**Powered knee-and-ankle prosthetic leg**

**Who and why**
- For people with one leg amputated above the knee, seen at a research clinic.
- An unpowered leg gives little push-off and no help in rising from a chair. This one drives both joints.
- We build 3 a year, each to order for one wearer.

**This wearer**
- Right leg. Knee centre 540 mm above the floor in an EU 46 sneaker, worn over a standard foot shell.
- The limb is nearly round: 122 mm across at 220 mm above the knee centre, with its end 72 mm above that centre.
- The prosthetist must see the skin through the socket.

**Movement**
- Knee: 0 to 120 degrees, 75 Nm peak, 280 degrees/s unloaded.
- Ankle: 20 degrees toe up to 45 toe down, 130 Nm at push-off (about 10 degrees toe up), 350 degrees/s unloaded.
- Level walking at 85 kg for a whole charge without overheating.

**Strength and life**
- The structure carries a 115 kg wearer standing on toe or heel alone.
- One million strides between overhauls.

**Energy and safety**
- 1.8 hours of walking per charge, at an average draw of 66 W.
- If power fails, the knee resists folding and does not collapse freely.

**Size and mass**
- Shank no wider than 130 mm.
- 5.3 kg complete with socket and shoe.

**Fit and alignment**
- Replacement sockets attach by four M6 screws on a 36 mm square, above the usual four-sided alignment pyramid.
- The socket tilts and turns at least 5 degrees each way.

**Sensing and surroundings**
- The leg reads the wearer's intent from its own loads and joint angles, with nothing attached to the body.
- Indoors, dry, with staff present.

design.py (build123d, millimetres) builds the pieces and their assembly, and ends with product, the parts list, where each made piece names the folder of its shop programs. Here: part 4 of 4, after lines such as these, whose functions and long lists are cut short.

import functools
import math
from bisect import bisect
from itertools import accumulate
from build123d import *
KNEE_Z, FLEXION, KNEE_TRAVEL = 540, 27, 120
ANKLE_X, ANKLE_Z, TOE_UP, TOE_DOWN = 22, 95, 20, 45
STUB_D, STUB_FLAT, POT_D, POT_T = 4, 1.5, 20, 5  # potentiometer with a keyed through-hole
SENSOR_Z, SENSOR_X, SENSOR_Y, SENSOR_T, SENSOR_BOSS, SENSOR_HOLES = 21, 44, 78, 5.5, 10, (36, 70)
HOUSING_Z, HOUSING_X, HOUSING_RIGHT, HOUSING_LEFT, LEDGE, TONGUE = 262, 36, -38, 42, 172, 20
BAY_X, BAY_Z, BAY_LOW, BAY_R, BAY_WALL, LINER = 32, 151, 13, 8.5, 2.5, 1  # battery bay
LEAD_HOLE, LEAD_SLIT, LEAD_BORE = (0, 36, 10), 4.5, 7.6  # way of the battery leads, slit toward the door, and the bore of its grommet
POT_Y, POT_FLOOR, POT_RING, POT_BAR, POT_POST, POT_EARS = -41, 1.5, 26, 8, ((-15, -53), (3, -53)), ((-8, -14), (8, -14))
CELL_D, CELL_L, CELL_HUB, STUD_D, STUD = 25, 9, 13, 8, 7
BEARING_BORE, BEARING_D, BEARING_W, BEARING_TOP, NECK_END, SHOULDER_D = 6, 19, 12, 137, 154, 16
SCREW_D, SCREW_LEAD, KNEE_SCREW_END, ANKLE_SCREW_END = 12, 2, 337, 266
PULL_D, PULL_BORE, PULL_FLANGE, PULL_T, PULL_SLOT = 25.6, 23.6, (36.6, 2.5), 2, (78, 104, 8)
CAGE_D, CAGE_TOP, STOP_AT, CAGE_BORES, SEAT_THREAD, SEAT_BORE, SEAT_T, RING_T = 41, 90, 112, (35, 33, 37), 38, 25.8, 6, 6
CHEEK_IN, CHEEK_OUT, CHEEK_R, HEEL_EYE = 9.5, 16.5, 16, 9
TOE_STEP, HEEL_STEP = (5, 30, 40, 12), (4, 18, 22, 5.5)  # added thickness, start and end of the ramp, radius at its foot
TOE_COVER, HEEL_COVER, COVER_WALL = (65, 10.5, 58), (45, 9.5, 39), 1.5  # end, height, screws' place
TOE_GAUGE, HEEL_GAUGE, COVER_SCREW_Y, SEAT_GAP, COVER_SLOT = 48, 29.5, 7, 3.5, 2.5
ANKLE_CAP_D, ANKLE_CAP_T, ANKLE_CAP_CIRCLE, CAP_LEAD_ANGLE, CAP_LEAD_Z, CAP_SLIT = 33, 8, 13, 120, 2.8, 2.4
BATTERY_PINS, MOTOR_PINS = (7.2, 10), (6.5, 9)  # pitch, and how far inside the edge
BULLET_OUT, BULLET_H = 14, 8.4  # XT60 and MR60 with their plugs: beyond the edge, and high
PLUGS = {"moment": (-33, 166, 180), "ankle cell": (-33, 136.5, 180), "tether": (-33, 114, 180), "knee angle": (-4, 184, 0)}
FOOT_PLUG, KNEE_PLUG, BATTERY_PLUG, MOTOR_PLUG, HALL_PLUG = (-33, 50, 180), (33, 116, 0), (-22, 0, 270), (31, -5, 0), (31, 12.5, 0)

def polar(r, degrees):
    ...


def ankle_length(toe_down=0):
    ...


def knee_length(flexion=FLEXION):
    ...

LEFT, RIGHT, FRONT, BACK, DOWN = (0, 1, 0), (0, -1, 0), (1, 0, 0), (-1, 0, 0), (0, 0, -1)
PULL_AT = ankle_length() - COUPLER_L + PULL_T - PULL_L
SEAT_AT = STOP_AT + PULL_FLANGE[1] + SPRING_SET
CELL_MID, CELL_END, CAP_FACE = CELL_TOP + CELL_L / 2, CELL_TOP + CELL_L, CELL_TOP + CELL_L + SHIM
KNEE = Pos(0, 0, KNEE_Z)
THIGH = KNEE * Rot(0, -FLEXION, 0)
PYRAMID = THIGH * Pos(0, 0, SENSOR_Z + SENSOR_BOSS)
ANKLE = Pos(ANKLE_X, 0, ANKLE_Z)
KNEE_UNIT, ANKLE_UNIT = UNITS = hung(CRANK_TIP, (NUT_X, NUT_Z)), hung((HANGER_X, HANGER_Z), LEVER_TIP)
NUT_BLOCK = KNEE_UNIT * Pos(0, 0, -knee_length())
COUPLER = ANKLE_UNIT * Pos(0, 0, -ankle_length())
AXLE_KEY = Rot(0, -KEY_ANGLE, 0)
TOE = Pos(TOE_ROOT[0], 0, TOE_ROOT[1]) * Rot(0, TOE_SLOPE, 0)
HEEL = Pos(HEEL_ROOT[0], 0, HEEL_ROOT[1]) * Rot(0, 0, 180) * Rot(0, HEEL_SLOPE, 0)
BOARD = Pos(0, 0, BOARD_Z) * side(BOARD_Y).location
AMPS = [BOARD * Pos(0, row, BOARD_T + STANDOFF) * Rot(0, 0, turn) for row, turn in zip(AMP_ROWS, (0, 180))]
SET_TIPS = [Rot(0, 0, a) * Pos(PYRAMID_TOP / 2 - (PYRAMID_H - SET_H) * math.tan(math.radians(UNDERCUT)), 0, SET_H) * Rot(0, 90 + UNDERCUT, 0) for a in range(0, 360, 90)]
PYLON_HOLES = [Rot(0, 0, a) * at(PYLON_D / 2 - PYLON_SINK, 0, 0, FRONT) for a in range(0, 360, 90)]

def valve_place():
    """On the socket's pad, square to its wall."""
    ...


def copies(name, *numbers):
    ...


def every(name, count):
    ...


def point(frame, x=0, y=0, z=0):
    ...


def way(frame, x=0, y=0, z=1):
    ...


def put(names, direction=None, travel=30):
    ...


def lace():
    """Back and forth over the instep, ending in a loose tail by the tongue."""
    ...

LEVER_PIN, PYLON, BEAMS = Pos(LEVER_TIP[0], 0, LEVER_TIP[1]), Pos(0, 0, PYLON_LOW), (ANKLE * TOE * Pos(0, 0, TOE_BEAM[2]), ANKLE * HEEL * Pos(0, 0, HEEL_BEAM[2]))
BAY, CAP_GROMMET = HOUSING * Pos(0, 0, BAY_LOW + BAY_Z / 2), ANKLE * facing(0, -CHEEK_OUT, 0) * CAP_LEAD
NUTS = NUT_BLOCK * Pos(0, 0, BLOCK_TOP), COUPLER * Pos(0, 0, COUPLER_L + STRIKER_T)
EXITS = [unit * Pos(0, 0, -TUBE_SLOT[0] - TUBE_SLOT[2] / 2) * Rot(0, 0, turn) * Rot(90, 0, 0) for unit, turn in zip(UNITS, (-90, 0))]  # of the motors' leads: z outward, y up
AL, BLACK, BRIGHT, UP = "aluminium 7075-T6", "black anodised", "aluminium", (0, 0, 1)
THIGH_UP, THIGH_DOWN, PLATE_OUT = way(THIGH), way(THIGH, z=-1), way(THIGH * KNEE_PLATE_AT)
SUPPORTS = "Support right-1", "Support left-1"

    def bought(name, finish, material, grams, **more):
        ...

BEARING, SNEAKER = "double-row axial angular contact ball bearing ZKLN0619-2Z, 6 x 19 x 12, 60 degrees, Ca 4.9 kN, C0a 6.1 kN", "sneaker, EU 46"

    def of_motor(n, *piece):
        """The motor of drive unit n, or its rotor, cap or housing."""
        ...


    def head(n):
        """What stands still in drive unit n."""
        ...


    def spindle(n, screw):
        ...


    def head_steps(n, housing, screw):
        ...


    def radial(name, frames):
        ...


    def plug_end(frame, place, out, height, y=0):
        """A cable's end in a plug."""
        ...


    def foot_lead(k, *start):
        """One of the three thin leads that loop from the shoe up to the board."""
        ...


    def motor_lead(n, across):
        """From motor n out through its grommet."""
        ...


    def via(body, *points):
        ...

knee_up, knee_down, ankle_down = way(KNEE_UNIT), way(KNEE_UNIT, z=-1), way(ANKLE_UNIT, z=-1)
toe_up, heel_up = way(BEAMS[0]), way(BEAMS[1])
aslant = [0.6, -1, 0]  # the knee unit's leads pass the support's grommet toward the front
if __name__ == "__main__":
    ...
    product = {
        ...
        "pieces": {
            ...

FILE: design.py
            "Socket wrap": bought("casting tape, tan", "#dcbc8a cloth", "fabric", 45), "Pylon wrap": bought("casting tape, tan", "#d2c8a0 cloth", "fabric", 5),
            "Strap": bought("webbing strap 18 wide with buckle", "black cloth", "fabric", 25),
            "Foot shell": bought("prosthetic foot shell, right, size 29", "#dca868 rubber", "polyurethane foam", 240),
            "Shoe": bought(SNEAKER, "#eef2f2 cloth", "fabric and foam", 330, prop=True), "Outsole": bought(SNEAKER, "dark grey rubber", "rubber", 90, prop=True),  # the wearer's own, which the leg only wears
        },
        "bodies": {
            "thigh": ["Socket-1"],
            "shank": ["Housing-1", "Bay liner-1", "Battery-1", "Battery grommet-1", "Door pad-1", "Battery door-1", *every("Door screw", 4), "Support right-1", "Support left-1", *every("Support screw", 4),
                      *every("Support dowel", 4), "Support grommet-1", *every("Bumper", 2), *every("Flexion bumper", 2), *every("Axle bush", 2), "Pin screw-2",
                      *copies("Pin bush", 5, 6), "Pot holder-1", *every("Holder screw", 2), "Pot ring-1", *every("Ring screw", 2), "Potentiometer-1", "Potentiometer rotor-2", "Hanger pin-1", "Pin ring-2",
                      "Shank pyramid-1", *every("Post screw", 4), "Pylon receiver-1", "Post bolt-1", "Pylon wrap-1", "Pylon-1", *every("Pylon screw", 4), "Shank extension-1",
                      *every("Extension screw", 2), "Ankle axle-1", "Axle screw-1", "Main board-1", *every("Board screw", 6), *every("Standoff", 8), "Board cover-1", *every("Amplifier", 2),
                      *every("Stacking connector", 2), *every("Motor plug", 2), *every("Hall plug", 2), *every("Sensor plug", 4), "Foot plug-1", "Knee plug-1", "Battery plug-1"],
            "foot": ["Ankle bracket-1", *every("Bracket screw", 4), *copies("Axle bush", 3, 4), *every("Ankle cap", 2), *every("Ankle cap screw", 6), "Ankle grommet-1", "Potentiometer-2", "Lever pin-1", "Pin ring-3",
                     "Foot block-1", "Toe beam-1", "Heel beam-1", *every("Toe screw", 4), *every("Heel screw", 2), *every("Foot gauge", 2), "Toe cover-1", "Heel cover-1", *every("Cover screw", 4),
                     "Pin screw-3", *every("Ankle bumper", 2), "Toe guard-1", "Heel guard-1", *every("Sole plate", 2), "Foot shell-1", "Shoe-1", "Outsole-1"],
            "knee unit": [*head(1), "Knee bearing housing-1", "Guard pad-1", *every("Pad screw", 2)],
            "knee spindle": spindle(1, "Knee ball screw-1"),
            "knee nut": ["Knee ball nut-1", "Nut block-1", "Screw cover-1", *every("Pivot screw", 2)],
            "ankle unit": [*head(2), "Ankle bearing housing-1", "Lock ring-1", "Spring cage-1", "Spring seat-1"],
            "ankle spindle": spindle(2, "Ankle ball screw-1"),
            "coupler": ["Ankle ball nut-1", "Striker-1", "Coupler-1", *copies("Pin bush", 7, 8)],
            "pull-down": ["Pull-down-1", "Ankle spring-1"],
        },
        "joins": [
            ["Socket-1", "Socket cap-1", "glue"], ["Socket wrap-1", "Socket-1", "glue"], ["Strap-1", "Socket-1", "tie"], ["Pylon wrap-1", "Pylon receiver-1", "glue"],  # the strap is buckled
            ["Suction valve-1", "Socket-1", "glue"], ["Socket wrap-1", "Socket cap-1", "glue"], ["Socket anchor-1", "Socket cap-1", "glue"], *[[dowel, "Housing-1", "press"] for dowel in every("Support dowel", 4)],
            ["Bay liner-1", "Housing-1", "glue"], ["Door pad-1", "Battery door-1", "glue"], ["Battery grommet-1", "Housing-1", "press"], ["Support grommet-1", "Support right-1", "press"], ["Ankle grommet-1", "Ankle cap-1", "glue"],
            ["Moment gauge-1", "Moment sensor-1", "glue"], ["Foot gauge-1", "Toe beam-1", "glue"], ["Foot gauge-2", "Heel beam-1", "glue"],
            ["Toe guard-1", "Toe beam-1", "glue"], ["Heel guard-1", "Heel beam-1", "glue"], *[[f"Motor grommet-{n}", of_motor(n, "housing"), "glue"] for n in (1, 2)],
            *[[pad, "Ankle bracket-1", "glue"] for pad in every("Ankle bumper", 2)], *[[plate, "Foot shell-1", "glue"] for plate in every("Sole plate", 2)],
            *[[f"{pad}-{n}", support, "glue"] for n, support in enumerate(SUPPORTS, 1) for pad in ("Bumper", "Flexion bumper")], ["Potentiometer-1", "Pot holder-1", "glue"], ["Potentiometer-2", "Ankle cap-1", "glue"],
            *[[f"Axle bush-{k + 1}", seat_piece, "press"] for k, seat_piece in enumerate((*SUPPORTS, "Ankle bracket-1", "Ankle bracket-1"))],
            *[[f"Pin bush-{2 * k + n}", seat_piece, "press"] for k, seat_piece in enumerate(("Clevis-1", "Clevis-2", "Housing-1", "Coupler-1")) for n in (1, 2)],
            *[[f"Bearing inner ring-{n}", screw, "press"] for n, screw in enumerate(("Knee ball screw-1", "Ankle ball screw-1"), 1)],
            *[[f"Coupling-{n}", shaft, "clamp"] for n, screw in ((1, "Knee ball screw-1"), (2, "Ankle ball screw-1")) for shaft in (of_motor(n, "rotor"), screw)],
            ["Pin ring-1", "Crank pin-1", "snap"], ["Pin ring-2", "Hanger pin-1", "snap"], ["Pin ring-3", "Lever pin-1", "snap"],
            # Only the headers are soldered; the plugs and the two halves of a stacking connector pull apart
            *[[plug, "Main board-1", "solder"] for plug in (*every("Sensor plug", 4), "Foot plug-1", "Knee plug-1", "Battery plug-1", *every("Stacking connector", 2))],
            *[[f"{plug}-{n}", f"Amplifier-{n}", "solder"] for plug in ("Motor plug", "Hall plug", "Stacking connector") for n in (1, 2)],
        ],
        "joints": [
            {"name": "knee", "type": "hinge", "on": "thigh", "moves": "shank", "at": point(KNEE), "axis": LEFT, "range": [-FLEXION, KNEE_TRAVEL - FLEXION]},
            {"name": "ankle", "type": "hinge", "on": "shank", "moves": "foot", "at": point(ANKLE), "axis": LEFT, "range": [-TOE_UP, TOE_DOWN]},
            {"name": "crank pin", "type": "hinge", "on": "thigh", "moves": "knee unit", "at": point(KNEE_UNIT), "axis": LEFT},
            {"name": "knee stroke", "type": "slide", "on": "knee unit", "moves": "knee nut", "at": point(NUT_BLOCK), "axis": knee_down,
             "range": [knee_length(0) - knee_length() - 1, knee_length(KNEE_TRAVEL) - knee_length() + 1]},
            {"name": "knee motor", "type": "hinge", "on": "knee unit", "moves": "knee spindle", "at": point(KNEE_UNIT, z=-BEARING_TOP), "axis": knee_up},
            {"name": "hanger pin", "type": "hinge", "on": "shank", "moves": "ankle unit", "at": point(ANKLE_UNIT), "axis": LEFT},
            {"name": "ankle stroke", "type": "slide", "on": "ankle unit", "moves": "coupler", "at": point(NUTS[1]), "axis": ankle_down,
             "range": [ankle_length(TOE_DOWN) - ankle_length() - 0.5, ankle_length(-TOE_UP) - ankle_length() + 0.5]},
            {"name": "ankle motor", "type": "hinge", "on": "ankle unit", "moves": "ankle spindle", "at": point(ANKLE_UNIT, z=-BEARING_TOP), "axis": way(ANKLE_UNIT)},
            {"name": "spring travel", "type": "slide", "on": "ankle unit", "moves": "pull-down", "at": point(ANKLE_UNIT, z=-PULL_AT), "axis": ankle_down,
             "range": [STOP_AT - PULL_AT, ankle_length(-TOE_UP) - ankle_length() + 0.5]},
        ],
        "loops": [{"between": ["knee nut", "shank"], "at": point(NUT_BLOCK), "axis": LEFT}, {"between": ["coupler", "foot"], "at": point(COUPLER), "axis": LEFT}],
        "couples": [{"follows": "knee motor", "drive": "knee stroke", "ratio": -360 / SCREW_LEAD, "between": ["Knee ball screw-1", "Knee ball nut-1"], "unit": True},
                    {"follows": "ankle motor", "drive": "ankle stroke", "ratio": -360 / SCREW_LEAD, "between": ["Ankle ball screw-1", "Ankle ball nut-1"], "unit": True}],
        "followers": [{"joint": "spring travel", "between": ["Pull-down-1", "Striker-1"], "toward": -1}],
        "springs": [{"copy": "Ankle spring-1", "from": ["ankle unit", point(ANKLE_UNIT, z=-SEAT_AT)], "to": ["pull-down", point(ANKLE_UNIT, z=-PULL_AT - PULL_FLANGE[1])]}],
        # Bumpers end all four travels. On them the knee nut is 4.7 from its bearing housing, or 4.5 from the screw's end; the ankle nut 3.8 and 6
        "stops": [{"joint": "knee", "at": -FLEXION, "between": ["Crank right-1", "Bumper-1"]}, {"joint": "knee", "at": KNEE_TRAVEL - FLEXION, "between": ["Stop bar-1", "Flexion bumper-1"]},
                  {"joint": "ankle", "at": TOE_DOWN, "between": ["Shank extension-1", "Ankle bumper-1"]}, {"joint": "ankle", "at": -TOE_UP, "between": ["Shank extension-1", "Ankle bumper-2"]}],
        # The peaks ask 0.75 N m of a motor at most (the knee's stalls at 3); at push-off the spring adds 690 N, and the ankle motor gives 0.5 N m.
        # The screw's greatest pull is 2.1 kN, against the bearing's 6.1 static; at 1.4 kN a push-off the bearing lasts 43 million turns, over 3 million strides.
        # The ankle's ball nut (Ca 2.9 kN; 39 turns a stride under 800 N) lasts 1.2 million strides and is renewed each year. A stride turns it at 8,650 rpm at most;
        # the joints' top speeds are those of the unloaded motor, over the nut's catalogue speed, and only for moments.
        "drives": [{"joint": "knee", "by": ["Motor-1", "Motor rotor-1"], "rated": 24, "peak": 75, "speed": 320, "brake": False},
                   {"joint": "ankle", "by": ["Ankle motor-1", "Ankle motor rotor-1"], "rated": 42, "peak": 130, "speed": 400, "brake": False}],
        # Rails. Battery 29.6 V, 36 A at most and 8 A rms in walking: 2.5 mm2 leads, XT60 plug, 30 A blade fuse (1070 A2s; a push-off is 60), 1 milliohm shunt and solid-state switch
        # on the main board, then the stacking connectors to both amplifiers. The XT60 plug is also the disconnect and the charging plug.
        # At its rated torque the knee's motor takes 6 A and the ankle's 12 A, with 28 A for the tenth of a second of push-off. The knee's takes 42 A at most and the ankle's 36 A; each has a 2 milliohm shunt and an MR60 plug,
        # and runs at 13,700 rpm on the battery.
        # Knee motor: upper amplifier. Ankle motor: lower amplifier. Each has a thick black cable (3 x 0.82 mm2) and a thin one for its Hall sensors and thermistor.
        # Knee load cell: front plug. Knee potentiometer: top plug. Moment sensor, ankle load cell, tether: rear plugs. Ankle potentiometer, heel and toe bridges: foot plug, pale loop.
        # The stop button and the slide switch sit on the main board's tab, above the cover, in the 8 mm behind the knee potentiometer's plug.
        # The stop button, the processor or its watchdog opens the solid-state switch and halts both amplifiers. A halted amplifier, or one whose rail passes 36 V,
        # shorts its motor's windings, which then take the braking energy: under 56 N m the knee sinks at about 30 degrees a second. There is no holding brake and no fan.
        # The short does not need the battery: three more switches on each amplifier are shut unless its running processor holds them open. With the pack flat or unplugged, a fuse blown
        # or the slide switch off, two CR1220 cells on the main board keep 5.5 V on their gates, from standstill on. The processor checks the cells before it starts the drives.
        # The four leads that cross the knee have their slack for full flexion in loops between the supports, and a cable tie on each side of the grommet; ties are not drawn
        "cables": [
            *[{"d": 3.6, "finish": colour, "through": [["shank", [LEAD_HOLE[0] + 1.85 * j, LEAD_HOLE[1], HOUSING_Z + BAY_LOW + LINER], DOWN], ["shank", [LEAD_HOLE[0] + 1.85 * j, LEAD_HOLE[1], HOUSING_Z], DOWN],
                                                       *via("shank", (10 + 2 * j, 28, 246 - j), (22 + 2 * j, 4, 249), (20 + 2 * j, -26, 253)), ["shank", [-2, -44 - 2 * j, 246 - 2 * j], [-1, -0.3, 0]],
                                                       plug_end(BOARD, BATTERY_PLUG, BULLET_OUT, BULLET_H, -j * BATTERY_PINS[0] / 2)]} for j, colour in ((1, "red plastic"), (-1, "black plastic"))],
            {"d": 5, "finish": "black rubber", "through": [*motor_lead(1, -1.35), ["knee unit", point(EXITS[0], -1.35, 5, 29)], ["knee unit", point(EXITS[0], -3, 17, 33.5)],
                                                           *via("shank", (29, 11, 489), (16, 19, 498), (-6, 18, 489), (-10, 11, 471), (-1, -10, 462)),
                                                           ["shank", [3, -27, 462.5], aslant], *via("shank", (13, -38, 460), (42, -38, 428), (62, -50, 385), (57, -61, 358)), plug_end(AMPS[0], MOTOR_PLUG, BULLET_OUT, BULLET_H)]},
            {"d": 2.5, "finish": "black rubber", "through": [*motor_lead(1, 2.6), ["knee unit", point(EXITS[0], 2.6, 5, 29)], ["knee unit", point(EXITS[0], 1.5, 17, 33.5)],
                                                             *via("shank", (28, 7, 492), (13, 15, 499), (-6, 11, 491), (-10, 0, 479), (2, -9, 465)),
                                                             ["shank", [7, -27, 466], aslant], *via("shank", (14, -40, 464), (43, -33, 433), (50, -40, 400), (50, -50, 380)), plug_end(AMPS[0], HALL_PLUG, 4, 4.3)]},
            {"d": 2.5, "finish": "#e8d8dc plastic", "through": [["knee unit", point(KNEE_UNIT, -CELL_D / 2, 0, -CELL_MID), way(KNEE_UNIT, -1, 0, 0)], ["knee unit", point(KNEE_UNIT, -24, -4, -11)],
                                                                *via("shank", (26, -11, 490), (7, -7, 489), (-3, 10, 480), (7, 21, 464), (17, 5, 462), (7, -10, 469)),
                                                                ["shank", [4, -27, 470], aslant], *via("shank", (22, -39, 464), (44, -45, 440), (58, -52, 410)), plug_end(BOARD, KNEE_PLUG, 14, 6.1)]},
            {"d": 2, "finish": "white plastic", "through": [["shank", [0, POT_Y - 3.3, KNEE_Z - POT_D / 2], DOWN], ["shank", [0, POT_Y - 3.6, KNEE_Z - 20], DOWN], *via("shank", (1, -48, 514), (4, -51, 501), (12, -51, 486), (19, -49, 472)),
                                                            plug_end(BOARD, PLUGS["knee angle"], 14, 6.1)]},
            {"d": 2.5, "finish": "dark grey plastic", "through": [["thigh", point(THIGH, 8, 0, SENSOR_Z - 3), THIGH_DOWN], ["thigh", point(THIGH, 13, -1, 7)], *via("shank", (19, -6, 539), (24, -16, 514), (14, -19, 499), (-1, -16, 494), (-9, -11, 483), (-5, -15, 471)),
                                                                  ["shank", [-1, -27, 468], RIGHT], *via("shank", (-8, -38, 463), (-25, -40, 443), (-46, -41, 426), (-56, -46, 435)), plug_end(BOARD, PLUGS["moment"], 14, 6.1)]},
            {"d": 5, "finish": "black rubber", "through": [*motor_lead(2, 1.35), *via("shank", (-50, -36, 372), (-60, -53, 347)), plug_end(AMPS[1], MOTOR_PLUG, BULLET_OUT, BULLET_H)]},
            {"d": 2.5, "finish": "black rubber", "through": [*motor_lead(2, -2.6), *via("shank", (-54, -33, 370), (-60, -42, 344), (-54, -54, 312)), plug_end(AMPS[1], HALL_PLUG, 4, 4.3)]},
            {"d": 2.5, "finish": "dark grey plastic", "through": [["ankle unit", point(ANKLE_UNIT, 0, -CELL_D / 2, -CELL_MID), RIGHT], *via("shank", (-51, -28, 400), (-59, -42, 411)), plug_end(BOARD, PLUGS["ankle cell"], 14, 6.1)]},

            foot_lead(0, ["foot", point(ANKLE, polar(POT_D / 2, CAP_LEAD_ANGLE)[0], -CHEEK_OUT - CAP_LEAD_Z, polar(POT_D / 2, CAP_LEAD_ANGLE)[1]), [-0.5, 0, 0.87]], *via("foot", point(ANKLE, -10, -CHEEK_OUT - CAP_LEAD_Z, 17.3), (-4, -21, 114))),
            foot_lead(1, ["foot", point(BEAMS[1], HEEL_GAUGE - 5, 0, 1.6), way(BEAMS[1], -1, 0, 1)], ["foot", point(BEAMS[1], HEEL_STEP[1] - 4, 0, HEEL_COVER[1]), way(BEAMS[1], -1, 0, 0.6)], *via("foot", (-25, -13, 65), (-23, -22, 74), (-21, -24, 92))),
            foot_lead(2, ["foot", point(BEAMS[0], TOE_GAUGE - 5, 0, 1.6), way(BEAMS[0], -1, 0, 0.4)], ["foot", point(BEAMS[0], TOE_STEP[1] - 3, 0, TOE_COVER[1]), way(BEAMS[0], -1, 0, 1.5)],
                      *via("foot", (56, -10, 66), (50, -21, 68), (20, -24, 73), (-6, -25, 83))),
            {"d": 3.5, "finish": "white cloth", "through": lace()},
        ],
        "order": [
            put("Housing-1"), put("Pin bush-5", LEFT, 10), put("Pin bush-6", RIGHT, 10), put(copies("Support dowel", 1, 2), RIGHT, 15), put(copies("Support dowel", 3, 4), LEFT, 15),
            put("Shank pyramid-1", DOWN, 10), put(every("Post screw", 4), DOWN, 20),
            *[step for n, out in ((1, RIGHT), (2, LEFT)) for step in ({"group": f"support {n}", "steps": [put(SUPPORTS[n - 1]), put(f"Axle bush-{n}", out, 10), put(f"Bumper-{n}", FRONT, 10), put(f"Flexion bumper-{n}", out, 25)]},
                                                                      put(f"@support {n}", out, 25), put(copies("Support screw", 2 * n - 1, 2 * n), out, 20))],
            put("Pylon receiver-1", DOWN, 22), put("Post bolt-1", DOWN, 50),
            {"group": "pylon", "steps": [put("Shank extension-1"), put("Pylon-1", UP, 10), put(every("Extension screw", 2), UP, 70)]},
            put("@pylon", DOWN, 25), *radial("Pylon screw", PYLON_HOLES), {"put": ["Pylon wrap-1"], "in_place": "wound"},
            {"group": "foot", "steps": [put("Foot block-1"), put("Toe beam-1", toe_up, 40), put(every("Toe screw", 4), toe_up, 25), put("Heel beam-1", heel_up, 40), put(every("Heel screw", 2), heel_up, 20),
                                        put("Foot gauge-1", toe_up, 10), put("Foot gauge-2", heel_up, 10), put("Toe cover-1", toe_up, 20), put("Heel cover-1", heel_up, 20),
                                        put(copies("Cover screw", 1, 2), toe_up, 15), put(copies("Cover screw", 3, 4), heel_up, 15), put("Toe guard-1", way(TOE, z=-1), 10), put("Heel guard-1", way(HEEL, z=-1), 10),
                                        put("Ankle bracket-1", UP, 15), put(every("Bracket screw", 4), DOWN, 50), put(every("Ankle bumper", 2), UP, 35), put("Axle bush-3", LEFT, 9), put("Axle bush-4", RIGHT, 9)]},
            put("@foot", DOWN, 35), put("Ankle axle-1", RIGHT, 40), put("Axle screw-1", way(AXLE_KEY, 1, 0, 0), 20),
            {"group": "knee unit", "steps": [*head_steps(1, "Knee bearing housing-1", "Knee ball screw-1"), put("Knee ball nut-1", knee_down, 160), put("Nut block-1", knee_down, 140),
                                             put("Screw cover-1", knee_down, 140), put("Guard pad-1", way(KNEE_UNIT, 1, 0, 0), 15), put(every("Pad screw", 2), way(KNEE_UNIT, 1, 0, 0), 40)]},
            put("@knee unit", FRONT, 50), put("Pivot screw-1", RIGHT, 20), put("Pivot screw-2", LEFT, 20),
            put("Crank right-1", RIGHT, 20), put("Crank left-1", LEFT, 20), put("Knee axle-1", LEFT, 90), put("Keeper screw-1", LEFT, 15), put("Crank pin-1", RIGHT, 85), put("Pin ring-1", way(THIGH, -1, 0, 0), 12),
            put("Pin screw-1", THIGH_DOWN, 10), put("Stop bar-1", THIGH_UP, 12), put(every("Stop bar screw", 2), THIGH_UP, 20),
            put("Knee plate-1", PLATE_OUT, 10), put(every("Knee plate screw", 4), PLATE_OUT, 12), put("Lead clip-1", RIGHT, 10), put(every("Clip screw", 2), RIGHT, 12),
            {"group": "sensor", "steps": [put("Moment sensor-1"), put("Moment gauge-1", THIGH_DOWN, 10), put("Pyramid-1", THIGH_UP, 10), put(every("Dome screw", 4), THIGH_UP, 32)]},
            put("@sensor", THIGH_UP, 15), put(every("Sensor screw", 4), THIGH_UP, 20),
            put("Pot holder-1", RIGHT, 20), put(every("Holder screw", 2), RIGHT, 25), put(["Potentiometer-1", "Potentiometer rotor-1"], RIGHT, 10), put("Pot ring-1", RIGHT, 10), put(every("Ring screw", 2), RIGHT, 12),
            {"group": "ankle cap", "steps": [put("Ankle cap-1"), put(["Potentiometer-2", "Potentiometer rotor-2"], LEFT, 10), put("Ankle grommet-1", way(CAP_GROMMET), 10)]}, put("@ankle cap", RIGHT, 15), put("Ankle cap-2", LEFT, 15),
            put(copies("Ankle cap screw", 1, 2, 3), RIGHT, 18), put(copies("Ankle cap screw", 4, 5, 6), LEFT, 18),
            {"group": "ankle unit", "steps": [*head_steps(2, "Ankle bearing housing-1", "Ankle ball screw-1"), put("Ankle ball nut-1", ankle_down, 65), put("Lock ring-1", ankle_down, 190),
                                              put("Spring cage-1", ankle_down, 185), put("Striker-1", ankle_down, 45), put("Pull-down-1", ankle_down, 155), put("Ankle spring-1", ankle_down, 155),
                                              put("Spring seat-1", ankle_down, 90), {"group": "coupler", "steps": [put("Coupler-1"), put("Pin bush-7", RIGHT, 10), put("Pin bush-8", LEFT, 10)]},
                                              put("@coupler", ankle_down, 45)]},
            put("@ankle unit", BACK, 45), put("Hanger pin-1", RIGHT, 70), put("Pin ring-2", BACK, 12), put("Lever pin-1", RIGHT, 40), put("Pin ring-3", BACK, 12), put(copies("Pin screw", 2, 3), BACK, 10),
            put("Bay liner-1", LEFT, 85), put("Battery-1", LEFT, 85), put("Battery grommet-1", DOWN, 15),
            {"group": "door", "steps": [put("Battery door-1"), put("Door pad-1", RIGHT, 10)]}, put("@door", LEFT, 10), put(every("Door screw", 4), LEFT, 12),
            {"group": "main board", "steps": [put("Main board-1"), put([*every("Sensor plug", 4), "Foot plug-1", "Knee plug-1", "Battery plug-1", *every("Stacking connector", 2)], RIGHT, 15)]},
            put("@main board", RIGHT, 20), put(every("Board screw", 2), RIGHT, 15), put(every("Standoff", 4), RIGHT, 20),
            *[step for n in (1, 2) for step in ({"group": f"amplifier {n}", "steps": [put(f"Amplifier-{n}"), put([f"Motor plug-{n}", f"Hall plug-{n}"], RIGHT, 10)]}, put(f"@amplifier {n}", RIGHT, 15))],
            put(copies("Standoff", 5, 6, 7, 8), RIGHT, 20), put("Board cover-1", RIGHT, 30), put(copies("Board screw", 3, 4, 5, 6), RIGHT, 15), put("Support grommet-1", RIGHT, 8),
            put(every("Sole plate", 2), DOWN, 10), {"put": ["Foot shell-1"], "in_place": "opened"}, {"put": ["Shoe-1", "Outsole-1"], "in_place": "opened"},
            {"group": "socket", "steps": [put("Socket cap-1"), put("Socket anchor-1", THIGH_UP, 55), put("Receiver-1", THIGH_DOWN, 10), put(every("Receiver screw", 4), THIGH_DOWN, 25),
                                          put("Socket-1", THIGH_UP, 65), put("Suction valve-1", way(THIGH * valve_place()), 12), {"put": ["Socket wrap-1"], "in_place": "wound"}, {"put": ["Strap-1"], "in_place": "tied"}]},
            put("@socket", THIGH_UP, 25), *radial("Alignment screw", [PYRAMID * tip for tip in SET_TIPS]),
        ],
        "show": [{"move": {"knee": -24, "ankle": 5}, "seconds": 0.8}, {"move": {"knee": -12, "ankle": -10}, "seconds": 0.8}, {"move": {"knee": 15, "ankle": 20}, "seconds": 0.6},
                 {"move": {"knee": 40, "ankle": -4}, "seconds": 0.6}, {"move": {"knee": -24, "ankle": 0}, "seconds": 0.8}, {"move": {"knee": 78, "ankle": -15}, "seconds": 1.4},
                 {"move": {"knee": 0, "ankle": 0}, "seconds": 1.2}],
        # Both dowels of a support carry load, so both lie in round holes: these are drilled and reamed with the supports screwed to the housing, and the three stay a set
        "tolerances": {"together": [["Housing", "Support right"], ["Housing", "Support left"]]},
        "stands": False, "mounted": ["Socket-1"],  # the wearer's thigh holds the socket
        "carries": [{"on": ["Toe beam-1", "Heel beam-1"], "newtons": 1130, "way": UP}],  # the structure's wearer of 115 kg
        "spec": {"grams": 5320, "volts": 29.6, "watts": 66, "run_hours": 1.8,
                 "work": [{"drive": "knee", "by": "motor", "out": "knee", "travel": KNEE_TRAVEL, "rated": 75000},
                          {"drive": "ankle", "by": "motor", "out": "ankle", "travel": TOE_UP + TOE_DOWN, "rated": 130000}],
                 "loads": [{"joint": "knee", "newton_metres": 75}, {"joint": "ankle", "newton_metres": 130}]},
    }
